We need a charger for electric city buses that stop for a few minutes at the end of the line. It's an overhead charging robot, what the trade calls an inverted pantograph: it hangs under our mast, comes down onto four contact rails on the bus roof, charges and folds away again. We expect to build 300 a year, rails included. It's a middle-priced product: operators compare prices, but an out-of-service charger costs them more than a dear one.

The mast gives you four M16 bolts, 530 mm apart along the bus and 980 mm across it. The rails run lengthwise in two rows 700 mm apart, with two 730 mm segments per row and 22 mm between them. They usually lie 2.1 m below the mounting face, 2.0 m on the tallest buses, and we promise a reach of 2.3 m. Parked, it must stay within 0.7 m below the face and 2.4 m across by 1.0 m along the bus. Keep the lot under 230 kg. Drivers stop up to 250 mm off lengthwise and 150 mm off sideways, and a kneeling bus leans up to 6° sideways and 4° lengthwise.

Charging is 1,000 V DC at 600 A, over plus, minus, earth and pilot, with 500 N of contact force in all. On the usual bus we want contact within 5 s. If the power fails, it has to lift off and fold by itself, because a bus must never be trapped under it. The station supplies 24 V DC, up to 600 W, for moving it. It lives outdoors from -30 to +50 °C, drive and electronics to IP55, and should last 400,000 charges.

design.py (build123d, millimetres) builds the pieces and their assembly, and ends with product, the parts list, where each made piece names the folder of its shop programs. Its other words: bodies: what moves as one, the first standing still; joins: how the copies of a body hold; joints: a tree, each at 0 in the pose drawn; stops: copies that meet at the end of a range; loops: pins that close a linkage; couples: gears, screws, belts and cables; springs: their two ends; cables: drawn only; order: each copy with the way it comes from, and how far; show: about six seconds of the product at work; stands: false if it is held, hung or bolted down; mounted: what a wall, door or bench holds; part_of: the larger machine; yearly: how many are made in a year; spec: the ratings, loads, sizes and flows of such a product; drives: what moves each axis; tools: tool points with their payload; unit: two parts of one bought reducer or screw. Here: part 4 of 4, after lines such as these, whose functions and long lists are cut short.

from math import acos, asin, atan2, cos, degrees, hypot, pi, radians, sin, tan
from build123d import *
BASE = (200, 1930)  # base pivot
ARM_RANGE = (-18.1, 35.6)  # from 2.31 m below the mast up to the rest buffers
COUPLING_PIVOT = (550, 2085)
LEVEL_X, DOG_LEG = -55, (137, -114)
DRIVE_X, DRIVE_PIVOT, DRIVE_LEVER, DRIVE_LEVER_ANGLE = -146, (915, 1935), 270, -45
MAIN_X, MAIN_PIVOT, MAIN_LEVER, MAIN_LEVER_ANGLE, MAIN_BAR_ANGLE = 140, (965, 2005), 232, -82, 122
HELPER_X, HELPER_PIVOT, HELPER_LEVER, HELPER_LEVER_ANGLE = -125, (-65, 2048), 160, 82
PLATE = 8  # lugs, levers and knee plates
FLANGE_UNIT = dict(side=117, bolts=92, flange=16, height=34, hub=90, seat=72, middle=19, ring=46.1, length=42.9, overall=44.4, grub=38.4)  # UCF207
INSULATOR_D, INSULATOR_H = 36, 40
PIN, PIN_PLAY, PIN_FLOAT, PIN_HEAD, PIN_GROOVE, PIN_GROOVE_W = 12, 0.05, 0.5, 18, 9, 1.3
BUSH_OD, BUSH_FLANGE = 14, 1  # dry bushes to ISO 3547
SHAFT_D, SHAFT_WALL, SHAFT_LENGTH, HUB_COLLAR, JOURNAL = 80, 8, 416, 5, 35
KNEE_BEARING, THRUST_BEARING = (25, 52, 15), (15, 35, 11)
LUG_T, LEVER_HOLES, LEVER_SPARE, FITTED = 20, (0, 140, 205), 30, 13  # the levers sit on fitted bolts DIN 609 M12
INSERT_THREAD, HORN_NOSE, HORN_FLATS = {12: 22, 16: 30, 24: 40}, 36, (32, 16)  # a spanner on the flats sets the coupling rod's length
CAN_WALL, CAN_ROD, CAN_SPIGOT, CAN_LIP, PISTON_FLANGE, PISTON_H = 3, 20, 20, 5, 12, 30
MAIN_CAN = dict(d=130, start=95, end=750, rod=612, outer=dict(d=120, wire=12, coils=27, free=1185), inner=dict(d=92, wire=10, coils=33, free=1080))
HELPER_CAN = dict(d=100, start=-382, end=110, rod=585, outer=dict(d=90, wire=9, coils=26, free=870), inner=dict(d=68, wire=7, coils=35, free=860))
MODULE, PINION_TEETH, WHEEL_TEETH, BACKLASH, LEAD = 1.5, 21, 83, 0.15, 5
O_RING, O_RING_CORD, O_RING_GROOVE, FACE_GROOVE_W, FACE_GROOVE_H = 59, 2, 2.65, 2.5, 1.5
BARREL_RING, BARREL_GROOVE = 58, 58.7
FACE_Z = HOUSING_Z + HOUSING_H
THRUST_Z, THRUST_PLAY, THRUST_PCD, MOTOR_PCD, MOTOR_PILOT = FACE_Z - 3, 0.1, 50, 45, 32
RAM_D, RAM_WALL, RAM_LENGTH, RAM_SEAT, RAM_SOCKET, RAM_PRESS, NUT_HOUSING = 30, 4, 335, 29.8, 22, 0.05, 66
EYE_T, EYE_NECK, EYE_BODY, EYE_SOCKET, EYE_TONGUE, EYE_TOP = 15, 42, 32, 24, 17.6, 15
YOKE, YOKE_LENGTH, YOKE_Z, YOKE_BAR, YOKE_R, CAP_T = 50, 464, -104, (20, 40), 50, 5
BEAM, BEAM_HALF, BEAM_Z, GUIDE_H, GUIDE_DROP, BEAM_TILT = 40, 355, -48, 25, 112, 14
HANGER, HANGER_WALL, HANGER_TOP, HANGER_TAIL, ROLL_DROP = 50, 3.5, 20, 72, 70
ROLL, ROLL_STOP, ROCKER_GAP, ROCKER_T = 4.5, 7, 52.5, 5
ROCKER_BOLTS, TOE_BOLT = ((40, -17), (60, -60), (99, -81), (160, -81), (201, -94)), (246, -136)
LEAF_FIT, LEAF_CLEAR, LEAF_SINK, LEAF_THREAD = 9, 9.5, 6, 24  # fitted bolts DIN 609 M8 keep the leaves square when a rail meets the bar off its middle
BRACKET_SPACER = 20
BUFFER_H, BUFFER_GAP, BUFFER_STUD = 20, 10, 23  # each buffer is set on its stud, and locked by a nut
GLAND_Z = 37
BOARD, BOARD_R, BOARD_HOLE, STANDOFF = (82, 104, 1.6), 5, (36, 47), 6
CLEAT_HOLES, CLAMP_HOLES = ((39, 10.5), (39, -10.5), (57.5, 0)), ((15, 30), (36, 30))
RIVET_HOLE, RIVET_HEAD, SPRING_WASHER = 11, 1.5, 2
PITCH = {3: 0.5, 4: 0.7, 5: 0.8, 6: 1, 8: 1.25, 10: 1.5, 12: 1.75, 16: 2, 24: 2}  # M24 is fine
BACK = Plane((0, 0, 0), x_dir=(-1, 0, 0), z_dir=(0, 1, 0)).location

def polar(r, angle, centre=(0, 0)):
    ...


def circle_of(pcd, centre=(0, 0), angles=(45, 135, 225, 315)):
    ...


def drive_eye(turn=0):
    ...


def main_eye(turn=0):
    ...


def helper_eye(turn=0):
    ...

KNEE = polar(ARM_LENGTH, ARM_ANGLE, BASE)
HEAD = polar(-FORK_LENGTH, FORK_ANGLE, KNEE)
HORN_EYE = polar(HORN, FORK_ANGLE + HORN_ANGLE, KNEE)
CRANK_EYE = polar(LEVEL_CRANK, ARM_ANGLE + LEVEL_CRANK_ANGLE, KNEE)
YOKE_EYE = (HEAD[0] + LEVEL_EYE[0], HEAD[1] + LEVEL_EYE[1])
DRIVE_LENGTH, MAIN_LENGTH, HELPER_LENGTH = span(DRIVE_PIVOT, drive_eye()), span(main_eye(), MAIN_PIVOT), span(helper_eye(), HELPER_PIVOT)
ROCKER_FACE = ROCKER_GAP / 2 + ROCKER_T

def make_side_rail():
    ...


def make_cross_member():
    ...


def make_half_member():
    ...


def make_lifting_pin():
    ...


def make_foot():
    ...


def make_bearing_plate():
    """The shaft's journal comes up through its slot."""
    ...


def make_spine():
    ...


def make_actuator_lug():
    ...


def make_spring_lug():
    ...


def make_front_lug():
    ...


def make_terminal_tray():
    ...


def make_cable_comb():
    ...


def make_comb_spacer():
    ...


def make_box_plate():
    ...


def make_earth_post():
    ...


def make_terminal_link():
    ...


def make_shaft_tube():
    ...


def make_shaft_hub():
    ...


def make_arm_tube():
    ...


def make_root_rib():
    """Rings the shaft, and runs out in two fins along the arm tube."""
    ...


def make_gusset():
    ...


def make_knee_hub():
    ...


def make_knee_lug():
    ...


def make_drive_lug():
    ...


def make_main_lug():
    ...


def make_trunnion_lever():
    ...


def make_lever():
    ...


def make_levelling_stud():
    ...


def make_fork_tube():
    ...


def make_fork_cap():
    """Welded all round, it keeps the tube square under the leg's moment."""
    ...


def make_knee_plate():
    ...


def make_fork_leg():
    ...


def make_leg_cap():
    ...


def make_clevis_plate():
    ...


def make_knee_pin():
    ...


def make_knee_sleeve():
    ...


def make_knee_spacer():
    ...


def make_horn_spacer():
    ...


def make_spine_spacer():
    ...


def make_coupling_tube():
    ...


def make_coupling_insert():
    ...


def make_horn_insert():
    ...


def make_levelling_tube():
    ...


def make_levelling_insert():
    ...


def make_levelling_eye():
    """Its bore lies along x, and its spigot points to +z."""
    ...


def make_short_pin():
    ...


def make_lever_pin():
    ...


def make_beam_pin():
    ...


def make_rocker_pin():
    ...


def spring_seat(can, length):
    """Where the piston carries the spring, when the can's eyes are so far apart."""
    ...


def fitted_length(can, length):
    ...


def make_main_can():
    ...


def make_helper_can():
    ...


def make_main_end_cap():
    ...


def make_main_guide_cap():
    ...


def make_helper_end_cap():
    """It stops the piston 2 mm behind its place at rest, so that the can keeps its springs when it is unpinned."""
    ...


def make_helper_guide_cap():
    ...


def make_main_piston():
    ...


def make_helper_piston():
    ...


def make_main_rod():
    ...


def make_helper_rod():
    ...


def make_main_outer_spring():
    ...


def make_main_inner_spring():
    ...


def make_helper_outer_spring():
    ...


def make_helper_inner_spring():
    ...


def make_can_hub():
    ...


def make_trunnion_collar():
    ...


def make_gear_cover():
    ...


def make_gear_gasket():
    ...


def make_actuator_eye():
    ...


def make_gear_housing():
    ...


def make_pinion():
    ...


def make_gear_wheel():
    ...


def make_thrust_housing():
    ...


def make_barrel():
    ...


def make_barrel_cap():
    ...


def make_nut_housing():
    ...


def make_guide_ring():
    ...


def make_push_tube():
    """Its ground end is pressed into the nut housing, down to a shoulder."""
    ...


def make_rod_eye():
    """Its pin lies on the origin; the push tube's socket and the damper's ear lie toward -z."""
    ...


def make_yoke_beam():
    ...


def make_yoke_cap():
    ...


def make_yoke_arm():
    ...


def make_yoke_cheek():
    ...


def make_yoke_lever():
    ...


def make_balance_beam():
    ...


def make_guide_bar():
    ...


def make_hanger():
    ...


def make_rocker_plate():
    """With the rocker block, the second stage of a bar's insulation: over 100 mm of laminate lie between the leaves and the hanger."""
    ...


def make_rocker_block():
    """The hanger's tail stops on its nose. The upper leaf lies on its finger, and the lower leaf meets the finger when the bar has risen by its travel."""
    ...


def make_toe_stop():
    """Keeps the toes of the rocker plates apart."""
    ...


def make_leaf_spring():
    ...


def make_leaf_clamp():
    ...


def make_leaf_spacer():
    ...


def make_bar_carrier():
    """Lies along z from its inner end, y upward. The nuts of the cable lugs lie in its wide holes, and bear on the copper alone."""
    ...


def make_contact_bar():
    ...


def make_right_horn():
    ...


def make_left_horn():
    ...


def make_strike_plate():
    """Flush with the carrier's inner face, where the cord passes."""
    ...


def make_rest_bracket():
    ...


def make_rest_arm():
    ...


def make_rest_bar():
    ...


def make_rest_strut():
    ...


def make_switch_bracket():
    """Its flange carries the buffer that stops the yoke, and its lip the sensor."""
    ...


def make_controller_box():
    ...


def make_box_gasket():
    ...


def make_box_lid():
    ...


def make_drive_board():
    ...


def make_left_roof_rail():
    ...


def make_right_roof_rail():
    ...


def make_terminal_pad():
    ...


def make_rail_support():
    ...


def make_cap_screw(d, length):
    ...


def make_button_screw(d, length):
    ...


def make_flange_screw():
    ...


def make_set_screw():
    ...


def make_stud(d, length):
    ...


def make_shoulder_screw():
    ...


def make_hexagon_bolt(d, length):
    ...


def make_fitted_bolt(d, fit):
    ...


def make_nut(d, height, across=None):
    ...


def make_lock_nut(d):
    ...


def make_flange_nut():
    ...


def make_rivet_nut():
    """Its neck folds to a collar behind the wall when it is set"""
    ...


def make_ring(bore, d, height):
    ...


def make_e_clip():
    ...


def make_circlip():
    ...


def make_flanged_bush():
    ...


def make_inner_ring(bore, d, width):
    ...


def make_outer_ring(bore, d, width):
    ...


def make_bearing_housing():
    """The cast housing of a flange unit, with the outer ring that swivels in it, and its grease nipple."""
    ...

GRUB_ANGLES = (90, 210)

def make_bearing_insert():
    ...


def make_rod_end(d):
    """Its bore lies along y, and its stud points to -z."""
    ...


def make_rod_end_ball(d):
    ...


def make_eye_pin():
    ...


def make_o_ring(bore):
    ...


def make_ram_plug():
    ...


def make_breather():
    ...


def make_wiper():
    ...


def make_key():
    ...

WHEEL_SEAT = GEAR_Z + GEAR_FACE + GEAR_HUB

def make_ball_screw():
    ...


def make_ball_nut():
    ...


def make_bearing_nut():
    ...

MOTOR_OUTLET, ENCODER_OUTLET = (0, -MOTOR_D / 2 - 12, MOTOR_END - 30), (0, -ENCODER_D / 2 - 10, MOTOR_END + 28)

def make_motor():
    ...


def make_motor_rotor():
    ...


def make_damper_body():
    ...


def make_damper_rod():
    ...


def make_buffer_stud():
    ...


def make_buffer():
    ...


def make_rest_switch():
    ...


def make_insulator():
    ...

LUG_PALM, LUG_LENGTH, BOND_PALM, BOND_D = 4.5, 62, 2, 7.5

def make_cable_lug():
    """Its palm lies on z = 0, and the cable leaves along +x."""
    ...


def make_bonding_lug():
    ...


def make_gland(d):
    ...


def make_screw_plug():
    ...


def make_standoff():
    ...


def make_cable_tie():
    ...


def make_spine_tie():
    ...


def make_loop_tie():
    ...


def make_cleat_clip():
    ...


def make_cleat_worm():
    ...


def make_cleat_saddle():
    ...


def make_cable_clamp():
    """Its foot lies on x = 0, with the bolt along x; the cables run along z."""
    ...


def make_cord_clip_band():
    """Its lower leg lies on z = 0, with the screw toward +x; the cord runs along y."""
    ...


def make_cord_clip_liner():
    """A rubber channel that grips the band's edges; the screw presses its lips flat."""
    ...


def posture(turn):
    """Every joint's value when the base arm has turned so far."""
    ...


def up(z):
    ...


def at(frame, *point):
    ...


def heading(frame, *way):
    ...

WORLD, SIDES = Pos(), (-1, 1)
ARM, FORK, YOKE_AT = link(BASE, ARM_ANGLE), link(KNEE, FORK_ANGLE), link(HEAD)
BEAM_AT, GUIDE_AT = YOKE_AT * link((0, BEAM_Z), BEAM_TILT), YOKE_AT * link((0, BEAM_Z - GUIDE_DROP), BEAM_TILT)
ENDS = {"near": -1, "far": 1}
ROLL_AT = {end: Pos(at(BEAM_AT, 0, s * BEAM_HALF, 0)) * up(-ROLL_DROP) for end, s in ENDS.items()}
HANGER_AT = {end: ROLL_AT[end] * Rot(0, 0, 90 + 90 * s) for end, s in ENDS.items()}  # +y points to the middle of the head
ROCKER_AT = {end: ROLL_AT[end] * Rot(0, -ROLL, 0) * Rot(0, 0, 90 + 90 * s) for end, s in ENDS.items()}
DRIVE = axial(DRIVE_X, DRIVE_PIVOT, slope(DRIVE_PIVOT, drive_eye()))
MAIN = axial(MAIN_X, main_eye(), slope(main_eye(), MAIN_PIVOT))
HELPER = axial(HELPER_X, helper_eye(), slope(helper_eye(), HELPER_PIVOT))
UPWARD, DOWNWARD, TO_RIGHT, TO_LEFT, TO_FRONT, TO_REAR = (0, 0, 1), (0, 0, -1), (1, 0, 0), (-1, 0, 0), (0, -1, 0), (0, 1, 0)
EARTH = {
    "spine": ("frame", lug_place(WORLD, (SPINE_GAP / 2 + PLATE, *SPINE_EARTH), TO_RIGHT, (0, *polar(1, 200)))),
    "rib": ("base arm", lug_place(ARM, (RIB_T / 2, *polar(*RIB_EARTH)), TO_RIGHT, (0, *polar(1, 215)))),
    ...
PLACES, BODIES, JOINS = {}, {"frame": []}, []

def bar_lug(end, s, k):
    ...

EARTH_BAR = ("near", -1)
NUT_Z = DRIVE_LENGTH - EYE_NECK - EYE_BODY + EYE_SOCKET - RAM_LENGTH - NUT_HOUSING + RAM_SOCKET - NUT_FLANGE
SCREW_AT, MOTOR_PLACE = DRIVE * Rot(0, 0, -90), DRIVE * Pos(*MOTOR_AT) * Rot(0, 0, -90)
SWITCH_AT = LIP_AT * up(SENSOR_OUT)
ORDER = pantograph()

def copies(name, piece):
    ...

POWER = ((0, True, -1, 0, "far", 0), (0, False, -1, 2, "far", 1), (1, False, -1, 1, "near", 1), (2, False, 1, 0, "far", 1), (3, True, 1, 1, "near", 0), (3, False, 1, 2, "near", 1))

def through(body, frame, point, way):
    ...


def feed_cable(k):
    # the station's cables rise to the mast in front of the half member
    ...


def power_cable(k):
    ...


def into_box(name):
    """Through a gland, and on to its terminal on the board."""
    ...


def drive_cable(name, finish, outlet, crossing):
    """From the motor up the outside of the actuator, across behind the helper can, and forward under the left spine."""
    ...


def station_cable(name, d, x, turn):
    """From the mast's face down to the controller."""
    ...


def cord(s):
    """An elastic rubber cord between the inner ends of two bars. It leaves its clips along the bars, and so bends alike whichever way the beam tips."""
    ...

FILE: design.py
def bonding_leads():
    # 16 mm2, extra fine strands, each long enough to bend on four diameters or more over its joint's whole range
    mouth, (across, height), (x, z) = (21, 0, BOND_D / 2), CLAMP_HOLES[1], ROCKER_BOLTS[-1]
    lugs = {**EARTH, "bar": ("near rocker", bar_lug(*EARTH_BAR, 0))}
    on_rocker = [((-345, 82, -72), (1, -0.1, 0)), ((-x, ROCKER_FACE + across, z + height), TO_RIGHT), ((-105, 84, -10), (1, 0.3, 0.8))]
    leads = [
        ("spine", [("frame", WORLD, (29, 57, 2058), (-0.15, -0.7, -0.7)), ("frame", WORLD, (12, 72, 1992), (-0.15, 0.9, -0.45))], "rib"),
        ("clevis", [("yoke", YOKE_AT, (190, 130, -37), (-0.3, 0.2, -1))], "yoke arm"),
        ("yoke beam", [("yoke", YOKE_AT, (90, 95, -62), (0.1, 1, 0.3)), ("yoke", YOKE_AT, (58, 136, -35), TO_LEFT)], "beam pivot"),
        ("bar", [("near rocker", ROCKER_AT["near"], *point) for point in on_rocker], "near hanger 1"),
        ("near hanger 2", [("near hanger", HANGER_AT["near"], (28, 118, 38), (0, 1, 0.3))], "beam near"),
        ("far hanger 2", [("far hanger", HANGER_AT["far"], *point) for point in (((31, 66, 9), (0, 0.8, -1)), ((28, 122, -27), (-0.1, 1, 0.1)))], "beam far"),
        ("far hanger 1", [("far hanger", HANGER_AT["far"], (-28, 125, 10), (0, 1, -0.55))], "guide"),
    ]
    return [{"d": BOND_D, "finish": "#7f9a22 rubber", "through": [through(*lugs[first], mouth, TO_RIGHT), *[through(*point) for point in between], through(*lugs[last], mouth, TO_LEFT)]}
            for first, between, last in leads]


def cables():
    y = -5 - GLAND_Z
    switch = [through("frame", SWITCH_AT, (0, 0, 31), UPWARD), through("frame", WORLD, (-195, -108, 1815), (0.3, 0.1, 1)), through("frame", WORLD, (-140, -60, 1935), (0.7, 0.3, 0.8)), through("frame", WORLD, (-40, y, 1985), TO_RIGHT),
              through("frame", WORLD, (75, y, 1900), (0.4, 0, -1)), through("frame", WORLD, (122, y, 1845), TO_RIGHT), *into_box("switch")]
    return [*[power_cable(k) for k in range(len(POWER))], drive_cable("motor", "light grey rubber", MOTOR_OUTLET, 755), drive_cable("encoder", "black rubber", ENCODER_OUTLET, 730),
            station_cable("supply", 11, 184, [((172, 84, 2060), DOWNWARD), ((152, 40, 1900), DOWNWARD), ((172, 0, 1838), TO_FRONT)]),
            station_cable("control", 9, 212, [((209, 76, 2080), (-0.1, -0.5, -1)), ((250, 0, 2028), (1, -0.8, -0.4)), ((282, y, 1985), DOWNWARD)]),
            {"d": 5, "finish": "black rubber", "through": switch}, *bonding_leads(), *[feed_cable(k) for k in range(len(POWER))], *[cord(s) for s in SIDES]]


# ================================================================ what each piece is
RED, GREY, BLACK = "#a01c26 paint", "light grey paint", "black paint"
STEEL, MILD, STAINLESS, ALUMINIUM = "structural steel S355", "mild steel S235", "stainless steel 304", "aluminium 6061-T6"

MADE = (
    (STEEL, RED, "Side rail", "Cross member", "Half member", "Lifting pin", "Bearing plate", "Spine", "Actuator lug", "Spring lug", "Front lug", "Terminal tray", "Box plate", "Shaft tube", "Shaft hub",
     "Arm tube", "Root rib", "Gusset", "Knee hub", "Knee lug", "Drive lug", "Main lug", "Trunnion lever", "Fork tube", "Knee plate", "Leg cap", "Clevis plate"),
    (MILD, RED, "Foot", "Fork leg"),
    (STEEL, GREY, "Lever", "Yoke beam", "Yoke cap", "Yoke cheek", "Yoke lever", "Gear cover", "Actuator eye"),
    (MILD, GREY, "Yoke arm", "Levelling tube", "Levelling insert", "Rest bracket", "Rest arm", "Rest bar", "Rest strut", "Switch bracket"),
    (STEEL, BLACK, "Coupling tube", "Coupling insert", "Horn insert", "Main can", "Helper can", "Trunnion collar"),
    ("alloy steel 42CrMo4", "zinc steel", "Knee pin", "Horn spacer", "Spine spacer"),
    ("stainless steel 420", "stainless steel", "Short pin", "Lever pin"),
    ("case-hardening steel 16MnCr5", "steel", "Pinion", "Gear wheel"),
    (STAINLESS, "stainless steel", "Beam pin", "Rocker pin", "Levelling stud", "Knee sleeve", "Knee spacer", "Can hub", "Main rod", "Helper rod",
     "Push tube", "Leaf clamp", "Strike plate"),
    ("steel C45", "blackened steel", "Nut housing"),
    (ALUMINIUM, BLACK, "Main end cap", "Main guide cap", "Helper end cap", "Helper guide cap"),
    (ALUMINIUM, "aluminium", "Main piston", "Helper piston", "Gear housing", "Thrust housing", "Barrel", "Barrel cap", "Rod eye", "Balance beam", "Guide bar", "Hanger", "Toe stop", "Leaf spacer"),
    (ALUMINIUM, GREY, "Controller box", "Box lid"),
    ("spring steel", BLACK, "Main outer spring", "Main inner spring", "Helper outer spring", "Helper inner spring"),
    ("stainless spring steel 301", "stainless steel", "Leaf spring"),
    ("acetal (POM)", "white plastic", "Guide ring"),
    ("phenolic laminate", "light grey plastic", "Rocker block", "Rocker plate"),
    ("glass-filled polyester", "black plastic", "Bar carrier"),  # track-resistant sheet, GPO-3
    ("phenolic laminate", "black plastic", "Left horn", "Right horn", "Cable comb", "Comb spacer"),
    ("copper", "copper", "Contact bar"),
    ("copper", "tin", "Terminal link", "Earth post", "Left roof rail", "Right roof rail", "Terminal pad"),
    ("rubber EPDM", "black rubber", "Gear gasket", "Box gasket"),
    ("PA6-GF30", "black plastic", "Rail support"),
    ("FR4", "green plastic", "Drive board"),
    (STEEL, RED, "Fork cap"),
    (MILD, GREY, "Levelling eye"),
)
STANDARD = {"Cap screw": "ISO4762", "Button screw": "ISO7380", "Bolt": "ISO4017", "Lock nut": "ISO7040", "Thin nut": "ISO4035", "Nut": "ISO4032", "Washer": "ISO7089", "Set screw": "ISO4026"}


def thread(d, start, end, male=True, pitch=None, centre=(0, 0), **more):
    return {"male": male, "d": d, "pitch": pitch or PITCH[d], "from": [*centre, start], "to": [*centre, end], **more}


def grub_thread(angle):
    return {"male": False, "d": 8, "pitch": PITCH[8], **{end: [*polar(d / 2, angle), FLANGE_UNIT["grub"]] for end, d in (("from", FLANGE_UNIT["ring"]), ("to", JOURNAL))}}


def bought(name, material, finish, grams, *threads):
    return {"bought": name, "material": material, "finish": finish, "grams": grams, **({"threads": list(threads)} if threads else {})}


RUSTLESS = {"material": "stainless steel", "finish": "stainless steel"}
BUSH = "mild steel strip with sintered bronze and PTFE lining", "tin-plated steel"
MOTOR_NAME = "brushless DC motor 24 V 660 W, 2.1 Nm at 3000 rpm, with Hall sensors, encoder and winding thermistor, IP65"
SCREW_NAME = "ball screw 20 x 5 with flanged nut, 15.2 kN, end machined"
DAMPER_NAME = "hydraulic damper 40 x 14, stroke 260, 90 N s/mm in compression with a relief valve at 3.4 kN, 38 N s/mm in extension"
BUFFER_NAME = "rubber buffer 30 x 20 with one stud M8 x 23"
UNIT_NAME = "flanged bearing unit UCF207, shaft 35, bolts 92 apart, with low-temperature grease"
CLIP_NAME = "P-clip 9 mm, band 12 wide, rubber-lined stainless steel, M5"
CLEAT_NAME = "worm-drive hose clip 40 to 60, with a trefoil saddle for three cables of 19"
BOUGHT = {
    "Pin clip": {"bought": "DIN6799 9", **RUSTLESS},
    "Mast bolt": {"bought": "ISO4017 M16x50", "hosted": True, **RUSTLESS},
    "Roof stud": {"bought": "ROD M8x20", **RUSTLESS},
    "Terminal stud": {"bought": "ROD M8x45", **RUSTLESS},
    "Spine bolt": bought("hexagon bolt ISO 4014 M16 x 90, 10.9", "steel", "zinc steel", 175, thread(16, -90, -52)),
    "Fitted bolt": bought("hexagon fitted bolt DIN 609 M12 x 60, shank 13 k6, 10.9", "steel", "zinc steel", 72, thread(12, -60, -37.5)),
    "Leaf bolt": bought("hexagon fitted bolt DIN 609 M8 x 60, shank 9 k6, A2-70, with a locking patch", "stainless steel", "stainless steel", 34, thread(8, -60, -43.5)),
    "Flange screw": bought("flanged button screw ISO 7380-2 M8 x 80", "stainless steel", "stainless steel", 34, thread(8, -80, 0)),
    "Flange nut": bought("flange lock nut DIN 6926 M8", "stainless steel", "stainless steel", 8, thread(8, 0, 9.2, False)),
    "Left-hand nut M16": bought("thin nut DIN 439 M16, left-hand", "stainless steel", "stainless steel", 18, thread(16, 0, 8, False, hand="left")),
    "Rivet nut": bought("blind rivet nut M8, flat head, sheet 3-5.5, knurled", "stainless steel", "stainless steel", 7.3, thread(8, -11, -19, False)),
    "Spring washer": bought("conical spring washer DIN 6796 M8, 8.4 x 18 x 2", "stainless steel", "stainless steel", 3.1),
    "Bracket spacer": bought("steel spacer 10.5 x 22 x 20", "steel", "zinc steel", 46),
    "Trunnion screw": bought("shoulder screw 12 x 10, M10, 12.9, zinc flake ISO 10683, with a locking patch", "steel", "zinc steel", 32, thread(10, -16, 0)),
    "Eye pin": bought("slotted spring pin ISO 8752 8 x 40, heavy duty, 42.76 kN", "spring steel", "steel", 9),
    "Gear key": bought("parallel key DIN6885 A 4 x 4 x 16, steel C45", "steel C45", "steel", 2),
    "Gear circlip": {**bought("shaft circlip DIN 471 12 x 1, groove 11.5 x 1.1", "spring steel", "blackened steel", 0.5), "flexible": True},
    "Lever shim": bought("rod end spacer ring 12 x 18 x 2", "stainless steel", "stainless steel", 2),
    "Knee washer": bought("heavy washer DIN 6340 M16, 17 x 45 x 6", "steel", "zinc steel", 62),
    "Flanged bush": bought("flanged composite bush 12 x 14 x 9, flange 20", *BUSH, 4),
    "Eye bush": bought("wrapped composite bush 12 x 14 x 15", *BUSH, 4.6),
    "Rod bush": bought("wrapped composite bush 20 x 23 x 20", *BUSH, 15),
    "Ram bush": bought("wrapped composite bush 30 x 34 x 20", *BUSH, 30),
    "Base bearing housing": bought(UNIT_NAME, "cast iron", RED, 1284),
    "Base bearing inner ring": bought(UNIT_NAME, "bearing steel", "steel", 216, *[grub_thread(angle) for angle in GRUB_ANGLES]),
    **{f"Knee bearing {ring} ring": {"bought": "BEARING 6205"} for ring in ("inner", "outer")},
    **{f"Thrust bearing {ring} ring": bought("angular contact ball bearing 7202, 15 x 35 x 11", "bearing steel", "steel", grams) for ring, grams in (("inner", 15), ("outer", 30))},
    "Bearing nut": bought("slotted lock nut M15 x 1, self-locking", "steel", "steel", 10, thread(15, 0, 5, False, 1)),
    "Rod end M12": bought("rod end M12, male, right-hand, bore 12, 19 kN", "zinc steel", "zinc steel", 59, thread(12, -54, -21)),
    "Rod end ball M12": bought("rod end M12, male, right-hand, bore 12, 19 kN", "bearing steel", "chrome", 26),
    "Rod end M16": bought("rod end M16, male, left-hand, bore 16, 23.2 kN", "zinc steel", "zinc steel", 132, thread(16, -66, -26, hand="left")),
    "Rod end ball M16": bought("rod end M16, male, left-hand, bore 16, 23.2 kN", "bearing steel", "chrome", 53),
    "Rod end M24": bought("rod end M24 x 2, male, right-hand, bore 25, 68 kN", "zinc steel", "zinc steel", 481, thread(24, -94, -37)),
    "Rod end ball M24": bought("rod end M24 x 2, male, right-hand, bore 25, 68 kN", "bearing steel", "chrome", 169),
    **{f"{name} seal": {"bought": f"ORING {bore}x{O_RING_CORD}", "material": "rubber NBR"} for name, bore in (("Barrel", BARREL_RING), ("Face", O_RING))},
    "Sealing ring": bought("flat sealing ring DIN 7603 10 x 14 x 1, copper, for M10", "copper", "copper", 0.6),
    "Ram plug": bought("rubber stopper for a bore of 22", "rubber NBR", "black rubber", 7),
    "Breather": bought("pressure equalising vent M8 with PTFE membrane and seal, IP67", "stainless steel", "stainless steel", 8, thread(8, -PLATE, 0)),
    "Wiper": bought("rod wiper 30 x 40 x 7/9, metal cased", "rubber NBR", "black rubber", 8),
    "Motor": bought(MOTOR_NAME, "aluminium", BLACK, 2800, *[thread(5, FACE_Z, FACE_Z + 10, False, centre=hole) for hole in circle_of(MOTOR_PCD)]),
    "Motor rotor": bought(MOTOR_NAME, "steel", "steel", 1450),
    "Ball screw": bought(SCREW_NAME, "hardened shaft steel", "steel", 880, thread(15, WHEEL_SEAT, THRUST_Z, pitch=1)),
    "Ball nut": bought(SCREW_NAME, "bearing steel", "steel", 350),
    "Damper body": bought(DAMPER_NAME, "steel", "dark grey paint", 1200, thread(10, EYE_BODY - 5, EYE_BODY + 15)),
    "Damper rod": bought(DAMPER_NAME, "steel", "chrome", 480, thread(10, -12, 0)),
    "Buffer stud": bought(BUFFER_NAME, "steel", "zinc steel", 19, thread(8, -BUFFER_STUD, 0)),
    "Rest buffer": bought(BUFFER_NAME, "rubber EPDM", "grey rubber", 16),
    "Rest switch": bought("inductive proximity sensor M30 x 1.5, PNP, 24 V, 15 mm", "brass", "light grey plastic", 130, thread(30, -51, 20, pitch=1.5)),
    "Switch nut": bought("hex lock nut M30x1.5, 36 across flats, 5 high", "brass", "nickel", 17, thread(30, 0, 5, False, 1.5)),
    "Support gland": bought("brass cable gland M12 x 1.5, cable 3.5 to 7 mm, IP68", "brass", "dark grey steel", 12, thread(12, -7, 0, pitch=1.5)),
    "Support plug": bought("screw plug M12 x 1.5", "PA6", "black plastic", 1.5, thread(12, -6, 0, pitch=1.5)),
    "Insulator": bought("standoff insulator 36 x 40, M8, 1500 V", "glass-filled polyester", "#8a2a1c plastic", 75, thread(8, 0, 14, False), thread(8, INSULATOR_H - 14, INSULATOR_H, False)),
    "Cable lug": bought("tubular cable lug 95 mm2, M8", "copper", "tin", 55),
    "Bonding lug": bought("bare ring terminal 16 mm2, M8", "copper", "tin", 4.5),
    "Cable gland M20": bought("cable gland M20 x 1.5, cable 8 to 13 mm, IP68", "PA6", "light grey plastic", 13, thread(20, -7, 0, pitch=1.5)),
    "Cable gland M12": bought("cable gland M12 x 1.5, cable 3.5 to 7 mm, IP68", "PA6", "light grey plastic", 4, thread(12, -7, 0, pitch=1.5)),
    "Board standoff": bought("male-female hexagon standoff M3 x 6 + 6, 5.5 across flats, brass", "brass", "brass", 1.3, thread(3, -6, 0), thread(3, STANDOFF - 4.5, STANDOFF, False)),
    "Cable tie": {**bought("cable tie 9 x 530, UV resistant", "PA6", "black plastic", 9), "flexible": True},
    "Loop tie": {**bought("cable tie 9 x 260, UV resistant", "PA6", "black plastic", 4.5), "flexible": True},
    "Spine tie": {**bought("cable tie 4.8 x 200, UV resistant", "PA6", "black plastic", 1.5), "flexible": True},
    "Cleat clip": {**bought(CLEAT_NAME, "stainless steel", "stainless steel", 12), "flexible": True},
    "Cleat worm": bought(CLEAT_NAME, "stainless steel", "dark grey steel", 10),
    "Cleat saddle": bought(CLEAT_NAME, "PA6", "black plastic", 15),
    "Cord clip band": bought(CLIP_NAME, "stainless steel", "stainless steel", 5.2),
    "Cord clip liner": {**bought(CLIP_NAME, "rubber EPDM", "black rubber", 1), "flexible": True},
    "Cable clamp": bought("twin cable clamp 2 x 19, foot for M8", "PA6", "black plastic", 22),
}


TAPPED = {
    "Levelling insert": [thread(12, 0, INSERT_THREAD[12], False)],
    "Coupling insert": [thread(16, 0, INSERT_THREAD[16], False, hand="left")],
    "Horn insert": [thread(24, 0, INSERT_THREAD[24], False)],
    **{f"{name} rod": [thread(12, 0, 24, False), thread(12, can["rod"] - 24, can["rod"], False)] for name, can in (("Main", MAIN_CAN), ("Helper", HELPER_CAN))},
}


def pieces():
    listed = {name: {"folder": name.lower().replace(" ", "_"), "material": material, "finish": finish} for material, finish, *names in MADE for name in names}
    for name in PLACES:
        kind, _, size = name.partition(",")[0].rpartition(" ")
        if kind in STANDARD and name not in listed:
            listed[name] = {"bought": f"{STANDARD[kind]} {size}", **RUSTLESS}
    for name, threads in TAPPED.items():
        listed[name]["threads"] = threads
    return {**listed, **BOUGHT}


# ================================================================ joints
RESTING = posture(ARM_RANGE[1])
CONTACT_FORCE = 500  # N, on all four bars
LEVELLED = {"balance": -BEAM_TILT, "near roll": ROLL, "far roll": ROLL}
ON_THE_RAILS = {"stroke": round(posture(-11.67)["stroke"], 1), "balance": -14.3}


def travel(name):
    values = [posture(ARM_RANGE[0] + (ARM_RANGE[1] - ARM_RANGE[0]) * k / 50)[name] for k in range(51)]
    return [round(min(values), 2), round(max(values), 2)]


def hinge(name, on, moves, point, x=0, **more):
    return {"name": name, "type": "hinge", "on": on, "moves": moves, "at": [x, *point], "axis": [1, 0, 0], **more}


def along(name, kind, on, moves, frame, **more):
    return {"name": name, "type": kind, "on": on, "moves": moves, "at": at(frame, 0, 0, 0), "axis": heading(frame, *UPWARD), **more}


def loop(first, second, point, x=0):
    return {"between": [first, second], "at": [x, *point], "axis": [1, 0, 0]}


def joints():
    linked = [("actuator", "frame", "actuator", DRIVE_PIVOT, DRIVE_X), ("base", "frame", "base arm", BASE, 0), ("knee", "base arm", "fork", KNEE, 0), ("head", "fork", "yoke", HEAD, 0),
              ("coupling rod", "frame", "coupling rod", COUPLING_PIVOT, 0), ("levelling rod", "base arm", "levelling rod", CRANK_EYE, LEVEL_X),
              ("main can", "base arm", "main can", main_eye(), MAIN_X), ("helper can", "base arm", "helper can", helper_eye(), HELPER_X)]
    rocking = [-2 * BEAM_TILT, 0]
    return [
        *[hinge(*joint, range=travel(joint[0]), after=LEVELLED) for joint in linked],
        along("stroke", "slide", "actuator", "ram", DRIVE * up(NUT_Z), range=travel("stroke"), after=LEVELLED),
        along("screw", "hinge", "actuator", "screw", SCREW_AT * up(THRUST_Z + THRUST_BEARING[2])),
        along("rotor", "hinge", "actuator", "rotor", MOTOR_PLACE * up(FACE_Z)),
        along("main rod", "slide", "main can", "main rod", MAIN * up(MAIN_CAN["end"]), range=travel("main rod"), after=LEVELLED),
        along("helper rod", "slide", "helper can", "helper rod", HELPER * up(HELPER_CAN["end"]), range=travel("helper rod"), after=LEVELLED),
        hinge("balance", "yoke", "balance beam", at(BEAM_AT, 0, 0, 0)[1:], range=rocking, holds_by="load"),
        hinge("guide", "yoke", "guide bar", at(GUIDE_AT, 0, 0, 0)[1:], range=rocking),
        *[hinge(f"{end} hanger", "balance beam", f"{end} hanger", at(ROLL_AT[end], 0, 0, ROLL_DROP)[1:], range=[0, 2 * BEAM_TILT]) for end in ENDS],
        *[along(f"{end} roll", "hinge", f"{end} hanger", f"{end} rocker", ROLL_AT[end] * BACK, range=[ROLL - ROLL_STOP, ROLL + ROLL_STOP], holds_by="load") for end in ENDS],
    ]


def springs(name, can, frame, length):
    seat = spring_seat(can, length)
    ends = {"from": [f"{name.lower()} rod", at(frame, 0, 0, seat)], "to": [f"{name.lower()} can", at(frame, 0, 0, seat + fitted_length(can, length))]}
    return [{"copy": f"{name} {which} spring-1", **ends} for which in ("outer", "inner")]


if __name__ == "__main__":
    assembly = Compound(children=[
        *copies("Cross member", make_cross_member()),  # Cross member
        *copies("Actuator lug", make_actuator_lug()),  # Actuator lug
        *copies("Spring lug", make_spring_lug()),  # Spring lug
        *copies("Spine", make_spine()),  # Spine
        *copies("Front lug", make_front_lug()),  # Front lug
        *copies("Box plate", make_box_plate()),  # Box plate
        *copies("Half member", make_half_member()),  # Half member
        *copies("Terminal tray", make_terminal_tray()),  # Terminal tray
        *copies("Side rail", make_side_rail()),  # Side rail
        *copies("Bearing plate", make_bearing_plate()),  # Bearing plate
        *copies("Foot", make_foot()),  # Foot
        *copies("Lifting pin", make_lifting_pin()),  # Lifting pin
        *copies("Spring washer", make_ring(8.4, 18, SPRING_WASHER)),  # Spring washer
        *copies("Bolt M8x12", make_hexagon_bolt(8, 12)),  # Bolt M8x12
        *copies("Cable clamp", make_cable_clamp()),  # Cable clamp
        *copies("Bolt M8x25", make_hexagon_bolt(8, 25)),  # Bolt M8x25
        *copies("Lock nut M8", make_lock_nut(8)),  # Lock nut M8
        *copies("Coupling tube", make_coupling_tube()),  # Coupling tube
        *copies("Coupling insert", make_coupling_insert()),  # Coupling insert
        *copies("Horn insert", make_horn_insert()),  # Horn insert
        *copies("Rod end M24", make_rod_end(24)),  # Rod end M24
        *copies("Rod end ball M24", make_rod_end_ball(24)),  # Rod end ball M24
        *copies("Thin nut M24x2", make_nut(24, 12)),  # Thin nut M24x2
        *copies("Rod end M16", make_rod_end(16)),  # Rod end M16
        *copies("Rod end ball M16", make_rod_end_ball(16)),  # Rod end ball M16
        *copies("Left-hand nut M16", make_nut(16, 8)),  # Left-hand nut M16
        *copies("Spine spacer", make_spine_spacer()),  # Spine spacer
        *copies("Spine bolt", make_hexagon_bolt(16, 90)),  # Spine bolt
        *copies("Lock nut M16", make_lock_nut(16)),  # Lock nut M16
        *copies("Shaft tube", make_shaft_tube()),  # Shaft tube
        *copies("Root rib", make_root_rib()),  # Root rib
        *copies("Drive lug", make_drive_lug()),  # Drive lug
        *copies("Main lug", make_main_lug()),  # Main lug
        *copies("Trunnion lever", make_trunnion_lever()),  # Trunnion lever
        *copies("Shaft hub", make_shaft_hub()),  # Shaft hub
        *copies("Arm tube", make_arm_tube()),  # Arm tube
        *copies("Gusset", make_gusset()),  # Gusset
        *copies("Knee hub", make_knee_hub()),  # Knee hub
        *copies("Knee lug", make_knee_lug()),  # Knee lug
        *copies("Levelling stud", make_levelling_stud()),  # Levelling stud
        *copies("Knee bearing outer ring", make_outer_ring(*KNEE_BEARING)),  # Knee bearing outer ring
        *copies("Knee bearing inner ring", make_inner_ring(*KNEE_BEARING)),  # Knee bearing inner ring
        *copies("Knee sleeve", make_knee_sleeve()),  # Knee sleeve
        *copies("Lever", make_lever()),  # Lever
        *copies("Fitted bolt", make_fitted_bolt(12, FITTED)),  # Fitted bolt
        *copies("Washer M12", make_ring(13, 24, 2.5)),  # Washer M12
        *copies("Lock nut M12", make_lock_nut(12)),  # Lock nut M12
        *copies("Flanged bush", make_flanged_bush()),  # Flanged bush
        *copies("Helper can", make_helper_can()),  # Helper can
        *copies("Trunnion collar", make_trunnion_collar()),  # Trunnion collar
        *copies("Helper end cap", make_helper_end_cap()),  # Helper end cap
        *copies("Helper rod", make_helper_rod()),  # Helper rod
        *copies("Helper piston", make_helper_piston()),  # Helper piston
        *copies("Cap screw M12x35, thread lock", make_cap_screw(12, 35)),  # Cap screw M12x35, thread lock
        *copies("Helper outer spring", make_helper_outer_spring()),  # Helper outer spring
        *copies("Helper inner spring", make_helper_inner_spring()),  # Helper inner spring
        *copies("Helper guide cap", make_helper_guide_cap()),  # Helper guide cap
        *copies("Rod bush", make_ring(CAN_ROD, 23, 20)),  # Rod bush
        *copies("Button screw M8x16, thread lock", make_button_screw(8, 16)),  # Button screw M8x16, thread lock
        *copies("Rod end M12", make_rod_end(12)),  # Rod end M12
        *copies("Rod end ball M12", make_rod_end_ball(12)),  # Rod end ball M12
        *copies("Thin nut M12", make_nut(12, 6)),  # Thin nut M12
        *copies("Trunnion screw", make_shoulder_screw()),  # Trunnion screw
        *copies("Base bearing housing", make_bearing_housing()),  # Base bearing housing
        *copies("Base bearing inner ring", make_bearing_insert()),  # Base bearing inner ring
        *copies("Bolt M12x30, thread lock", make_hexagon_bolt(12, 30)),  # Bolt M12x30, thread lock
        *copies("Set screw M8x6", make_set_screw()),  # Set screw M8x6
        *copies("Short pin", make_short_pin()),  # Short pin
        *copies("Pin clip", make_e_clip()),  # Pin clip
        *copies("Levelling tube", make_levelling_tube()),  # Levelling tube
        *copies("Levelling eye", make_levelling_eye()),  # Levelling eye
        *copies("Levelling insert", make_levelling_insert()),  # Levelling insert
        *copies("Fork tube", make_fork_tube()),  # Fork tube
        *copies("Knee plate", make_knee_plate()),  # Knee plate
        *copies("Fork leg", make_fork_leg()),  # Fork leg
        *copies("Leg cap", make_leg_cap()),  # Leg cap
        *copies("Clevis plate", make_clevis_plate()),  # Clevis plate
        *copies("Fork cap", make_fork_cap()),  # Fork cap
        *copies("Knee spacer", make_knee_spacer()),  # Knee spacer
        *copies("Knee pin", make_knee_pin()),  # Knee pin
        *copies("Knee washer", make_ring(17, 45, 6)),  # Knee washer
        *copies("Horn spacer", make_horn_spacer()),  # Horn spacer
        *copies("Yoke beam", make_yoke_beam()),  # Yoke beam
        *copies("Yoke cheek", make_yoke_cheek()),  # Yoke cheek
        *copies("Yoke lever", make_yoke_lever()),  # Yoke lever
        *copies("Yoke cap", make_yoke_cap()),  # Yoke cap
        *copies("Yoke arm", make_yoke_arm()),  # Yoke arm
        *copies("Rivet nut", make_rivet_nut()),  # Rivet nut
        *copies("Beam pin", make_beam_pin()),  # Beam pin
        *copies("Balance beam", make_balance_beam()),  # Balance beam
        *copies("Guide bar", make_guide_bar()),  # Guide bar
        *copies("Hanger", make_hanger()),  # Hanger
        *copies("Rocker plate", make_rocker_plate()),  # Rocker plate
        *copies("Rocker pin", make_rocker_pin()),  # Rocker pin
        *copies("Bar carrier", make_bar_carrier()),  # Bar carrier
        *copies("Contact bar", make_contact_bar()),  # Contact bar
        *copies("Left horn", make_left_horn()),  # Left horn
        *copies("Button screw M8x30, thread lock", make_button_screw(8, 30)),  # Button screw M8x30, thread lock
        *copies("Strike plate", make_strike_plate()),  # Strike plate
        *copies("Button screw M5x16", make_button_screw(5, 16)),  # Button screw M5x16
        *copies("Cord clip band", make_cord_clip_band()),  # Cord clip band
        *copies("Cord clip liner", make_cord_clip_liner()),  # Cord clip liner
        *copies("Leaf spring", make_leaf_spring()),  # Leaf spring
        *copies("Leaf spacer", make_leaf_spacer()),  # Leaf spacer
        *copies("Rocker block", make_rocker_block()),  # Rocker block
        *copies("Leaf clamp", make_leaf_clamp()),  # Leaf clamp
        *copies("Leaf bolt", make_fitted_bolt(8, LEAF_FIT)),  # Leaf bolt
        *copies("Toe stop", make_toe_stop()),  # Toe stop
        *copies("Flange screw", make_flange_screw()),  # Flange screw
        *copies("Flange nut", make_flange_nut()),  # Flange nut
        *copies("Bonding lug", make_bonding_lug()),  # Bonding lug
        *copies("Cable lug", make_cable_lug()),  # Cable lug
        *copies("Right horn", make_right_horn()),  # Right horn
        *copies("Nut housing", make_nut_housing()),  # Nut housing
        *copies("Push tube", make_push_tube()),  # Push tube
        *copies("Ball screw", make_ball_screw()),  # Ball screw
        *copies("Ball nut", make_ball_nut()),  # Ball nut
        *copies("Guide ring", make_guide_ring()),  # Guide ring
        *copies("Cap screw M6x20", make_cap_screw(6, 20)),  # Cap screw M6x20
        *copies("Thrust housing", make_thrust_housing()),  # Thrust housing
        *copies("Thrust bearing outer ring", make_outer_ring(*THRUST_BEARING)),  # Thrust bearing outer ring
        *copies("Thrust bearing inner ring", make_inner_ring(*THRUST_BEARING)),  # Thrust bearing inner ring
        *copies("Bearing nut", make_bearing_nut()),  # Bearing nut
        *copies("Gear key", make_key()),  # Gear key
        *copies("Barrel seal", make_o_ring(BARREL_RING)),  # Barrel seal
        *copies("Barrel", make_barrel()),  # Barrel
        *copies("Barrel cap", make_barrel_cap()),  # Barrel cap
        *copies("Ram bush", make_ring(RAM_D, 34, 20)),  # Ram bush
        *copies("Wiper", make_wiper()),  # Wiper
        *copies("Button screw M6x10, thread lock", make_button_screw(6, 10)),  # Button screw M6x10, thread lock
        *copies("Rod eye", make_rod_eye()),  # Rod eye
        *copies("Gear housing", make_gear_housing()),  # Gear housing
        *copies("Face seal", make_o_ring(O_RING)),  # Face seal
        *copies("Motor", make_motor()),  # Motor
        *copies("Motor rotor", make_motor_rotor()),  # Motor rotor
        *copies("Cap screw M5x16", make_cap_screw(5, 16)),  # Cap screw M5x16
        *copies("Gear wheel", make_gear_wheel()),  # Gear wheel
        *copies("Gear circlip", make_circlip()),  # Gear circlip
        *copies("Pinion", make_pinion()),  # Pinion
        *copies("Ram plug", make_ram_plug()),  # Ram plug
        *copies("Sealing ring", make_ring(10.2, 14, 1)),  # Sealing ring
        *copies("Damper rod", make_damper_rod()),  # Damper rod
        *copies("Damper body", make_damper_body()),  # Damper body
        *copies("Eye pin", make_eye_pin()),  # Eye pin
        *copies("Lock nut M10", make_lock_nut(10)),  # Lock nut M10
        *copies("Gear cover", make_gear_cover()),  # Gear cover
        *copies("Actuator eye", make_actuator_eye()),  # Actuator eye
        *copies("Eye bush", make_ring(PIN, BUSH_OD, EYE_T)),  # Eye bush
        *copies("Breather", make_breather()),  # Breather
        *copies("Gear gasket", make_gear_gasket()),  # Gear gasket
        *copies("Lever pin", make_lever_pin()),  # Lever pin
        *copies("Main end cap", make_main_end_cap()),  # Main end cap
        *copies("Can hub", make_can_hub()),  # Can hub
        *copies("Main can", make_main_can()),  # Main can
        *copies("Main rod", make_main_rod()),  # Main rod
        *copies("Main piston", make_main_piston()),  # Main piston
        *copies("Main outer spring", make_main_outer_spring()),  # Main outer spring
        *copies("Main inner spring", make_main_inner_spring()),  # Main inner spring
        *copies("Main guide cap", make_main_guide_cap()),  # Main guide cap
        *copies("Lever shim", make_ring(PIN, 18, 2)),  # Lever shim
        *copies("Rest bracket", make_rest_bracket()),  # Rest bracket
        *copies("Rest arm", make_rest_arm()),  # Rest arm
        *copies("Rest bar", make_rest_bar()),  # Rest bar
        *copies("Rest strut", make_rest_strut()),  # Rest strut
        *copies("Buffer stud", make_buffer_stud()),  # Buffer stud
        *copies("Rest buffer", make_buffer()),  # Rest buffer
        *copies("Thin nut M8", make_nut(8, 4)),  # Thin nut M8
        *copies("Bracket spacer", make_ring(10.5, 22, BRACKET_SPACER)),  # Bracket spacer
        *copies("Bolt M10x35, thread lock", make_hexagon_bolt(10, 35)),  # Bolt M10x35, thread lock
        *copies("Switch bracket", make_switch_bracket()),  # Switch bracket
        *copies("Rest switch", make_rest_switch()),  # Rest switch
        *copies("Switch nut", make_nut(30, 5, 36)),  # Switch nut
        *copies("Controller box", make_controller_box()),  # Controller box
        *copies("Board standoff", make_standoff()),  # Board standoff
        *copies("Drive board", make_drive_board()),  # Drive board
        *copies("Cap screw M3x5", make_cap_screw(3, 5)),  # Cap screw M3x5
        *copies("Cable gland M20", make_gland(20)),  # Cable gland M20
        *copies("Cable gland M12", make_gland(12)),  # Cable gland M12
        *copies("Box gasket", make_box_gasket()),  # Box gasket
        *copies("Box lid", make_box_lid()),  # Box lid
        *copies("Cap screw M4x16", make_cap_screw(4, 16)),  # Cap screw M4x16
        *copies("Insulator", make_insulator()),  # Insulator
        *copies("Terminal link", make_terminal_link()),  # Terminal link
        *copies("Bolt M8x16", make_hexagon_bolt(8, 16)),  # Bolt M8x16
        *copies("Bolt M8x30", make_hexagon_bolt(8, 30)),  # Bolt M8x30
        *copies("Earth post", make_earth_post()),  # Earth post
        *copies("Cable comb", make_cable_comb()),  # Cable comb
        *copies("Comb spacer", make_comb_spacer()),  # Comb spacer
        *copies("Cap screw M8x110", make_cap_screw(8, 110)),  # Cap screw M8x110
        *copies("Cable tie", make_cable_tie()),  # Cable tie
        *copies("Spine tie", make_spine_tie()),  # Spine tie
        *copies("Loop tie", make_loop_tie()),  # Loop tie
        *copies("Cleat clip", make_cleat_clip()),  # Cleat clip
        *copies("Cleat saddle", make_cleat_saddle()),  # Cleat saddle
        *copies("Cleat worm", make_cleat_worm()),  # Cleat worm
        *copies("Washer M16", make_ring(17, 30, 3)),  # Washer M16
        *copies("Mast bolt", make_hexagon_bolt(16, 50)),  # Mast bolt
        *copies("Left roof rail", make_left_roof_rail()),  # Left roof rail
        *copies("Rail support", make_rail_support()),  # Rail support
        *copies("Cap screw M6x16", make_cap_screw(6, 16)),  # Cap screw M6x16
        *copies("Terminal stud", make_stud(8, 45)),  # Terminal stud
        *copies("Terminal pad", make_terminal_pad()),  # Terminal pad
        *copies("Support gland", make_gland(12)),  # Support gland
        *copies("Support plug", make_screw_plug()),  # Support plug
        *copies("Washer M8", make_ring(8.4, 16, 1.6)),  # Washer M8
        *copies("Nut M8", make_nut(8, 6.8)),  # Nut M8
        *copies("Roof stud", make_stud(8, 20)),  # Roof stud
        *copies("Right roof rail", make_right_roof_rail()),  # Right roof rail
    ])

product = {
    "name": "Inverted charging pantograph robot for electric buses",
    "yearly": 300,
    "pieces": pieces(),
    "bodies": BODIES,
    "joins": JOINS,
    "joints": joints(),
    "loops": [loop("ram", "base arm", drive_eye(), DRIVE_X), loop("coupling rod", "fork", HORN_EYE), loop("levelling rod", "yoke", YOKE_EYE, LEVEL_X), loop("main rod", "frame", MAIN_PIVOT, MAIN_X),
              loop("helper rod", "frame", HELPER_PIVOT, HELPER_X), *[loop("guide bar", f"{end} hanger", at(ROLL_AT[end], 0, 0, ROLL_DROP - GUIDE_DROP)[1:]) for end in ENDS]],
    "stops": [{"joint": "balance", "at": 0, "between": ["Balance beam-1", "Beam pin-1"]}, {"joint": "balance", "at": -2 * BEAM_TILT, "between": ["Balance beam-1", "Beam pin-2"]}],
    "couples": [{"follows": "screw", "drive": "stroke", "ratio": -360 / LEAD, "between": ["Ball screw-1", "Ball nut-1"], "unit": True},
                {"follows": "rotor", "drive": "screw", "ratio": -WHEEL_TEETH / PINION_TEETH, "between": ["Pinion-1", "Gear wheel-1"]}],
    "drives": [{"joint": "stroke", "by": ["Motor-1", "Motor rotor-1"], "rated": 7500, "peak": 9000, "speed": 63, "brake": False}],  # at the board's current limits, 27 and 32 A
    "tools": [{"on": "Yoke beam-1", "at": at(YOKE_AT, 0, 0, YOKE_Z), "payload_kg": 0}],
    # The springs outweigh the arm everywhere, by a fifth at rest. The drive pushes against what is left, and with 5.3 kN, 60 % of the motor's rating, it also gives the contact force.
    # Just above the highest roof the controller slows the ram to 15 mm/s, and from there lands the bars. The current at that speed is its zero,
    # less the damper's share of 15 x 38 = 570 N, which ends when the ram stands and would else add a sixth to the contact force.
    # On the way up the damper takes the springs' surplus, at up to 32 mm/s; the bridge only drives or coasts, and feeds nothing back.
    # On the way down the damper brakes a head whose spring has broken. The controller sees the break in the current, folds the arm and keeps it parked.
    "springs": springs("Main", MAIN_CAN, MAIN, MAIN_LENGTH) + springs("Helper", HELPER_CAN, HELPER, HELPER_LENGTH),
    # Supply: 24 V DC, 50 A from the station by the supply cable to J1 of the drive board, through its 25 A fuse to the bridge; 12 V for the gate drivers,
    #   5 V for encoder and CAN, and 3.3 V for the controller are made on the board.
    # Motor: three-phase MOSFET bridge, J2, motor cable. Encoder, Hall sensors and thermistor: J3, encoder cable. There is no brake: the springs must lift the head.
    # Rest switch: input on J4, switch cable. Stop loop and CAN: J5, control cable; the loop feeds the gate drivers, so that opening it cuts the drive.
    # Charging: 1000 V DC, 600 A from the station's cables on the four terminal links; 2 x 95 mm2 each for plus and minus, one each for earth and pilot.
    #   The station fuses this circuit, and keeps it on only while pilot and stop loop are closed and the board reports the contact force.
    # Earth: the earth posts bond the frame, and a lead the base arm. From the earth bar, leads run to the near hanger, balance beam, far hanger and guide bar,
    #   and from the beam to yoke and fork. The coat is masked under every lug. The rockers are of laminate.
    "cables": cables(),
    "order": ORDER,
    "show": [{"move": {**LEVELLED, "stroke": 25}, "seconds": 0.8}, {"move": ON_THE_RAILS, "seconds": 0.8}, {"move": {}, "seconds": 0.5},
             {"move": {**LEVELLED, "stroke": round(RESTING["stroke"] + 0.1, 1)}, "seconds": 3.5}, {"move": {"stroke": 0}, "seconds": 2.6}],
    "stands": False,
    "part_of": "bus charging station",
    "mounted": [f"{piece}-{k + 1}" for piece in ("Foot", "Mast bolt", "Rail support", "Roof stud") for k in range(len(PLACES[piece]))],
    # IP55 is the rating of actuator and controller; bars, rails and terminals are bare, and out of reach.
    "spec": {"grams": 228000, "volts": 24, "watts": 600, "ip": 55, "celsius": [-30, 50], "use": "outdoor",
             "loads": [{"on": f"Contact bar-{k + 1}", "newtons": CONTACT_FORCE / 4, "way": UPWARD} for k in range(4)]},
}
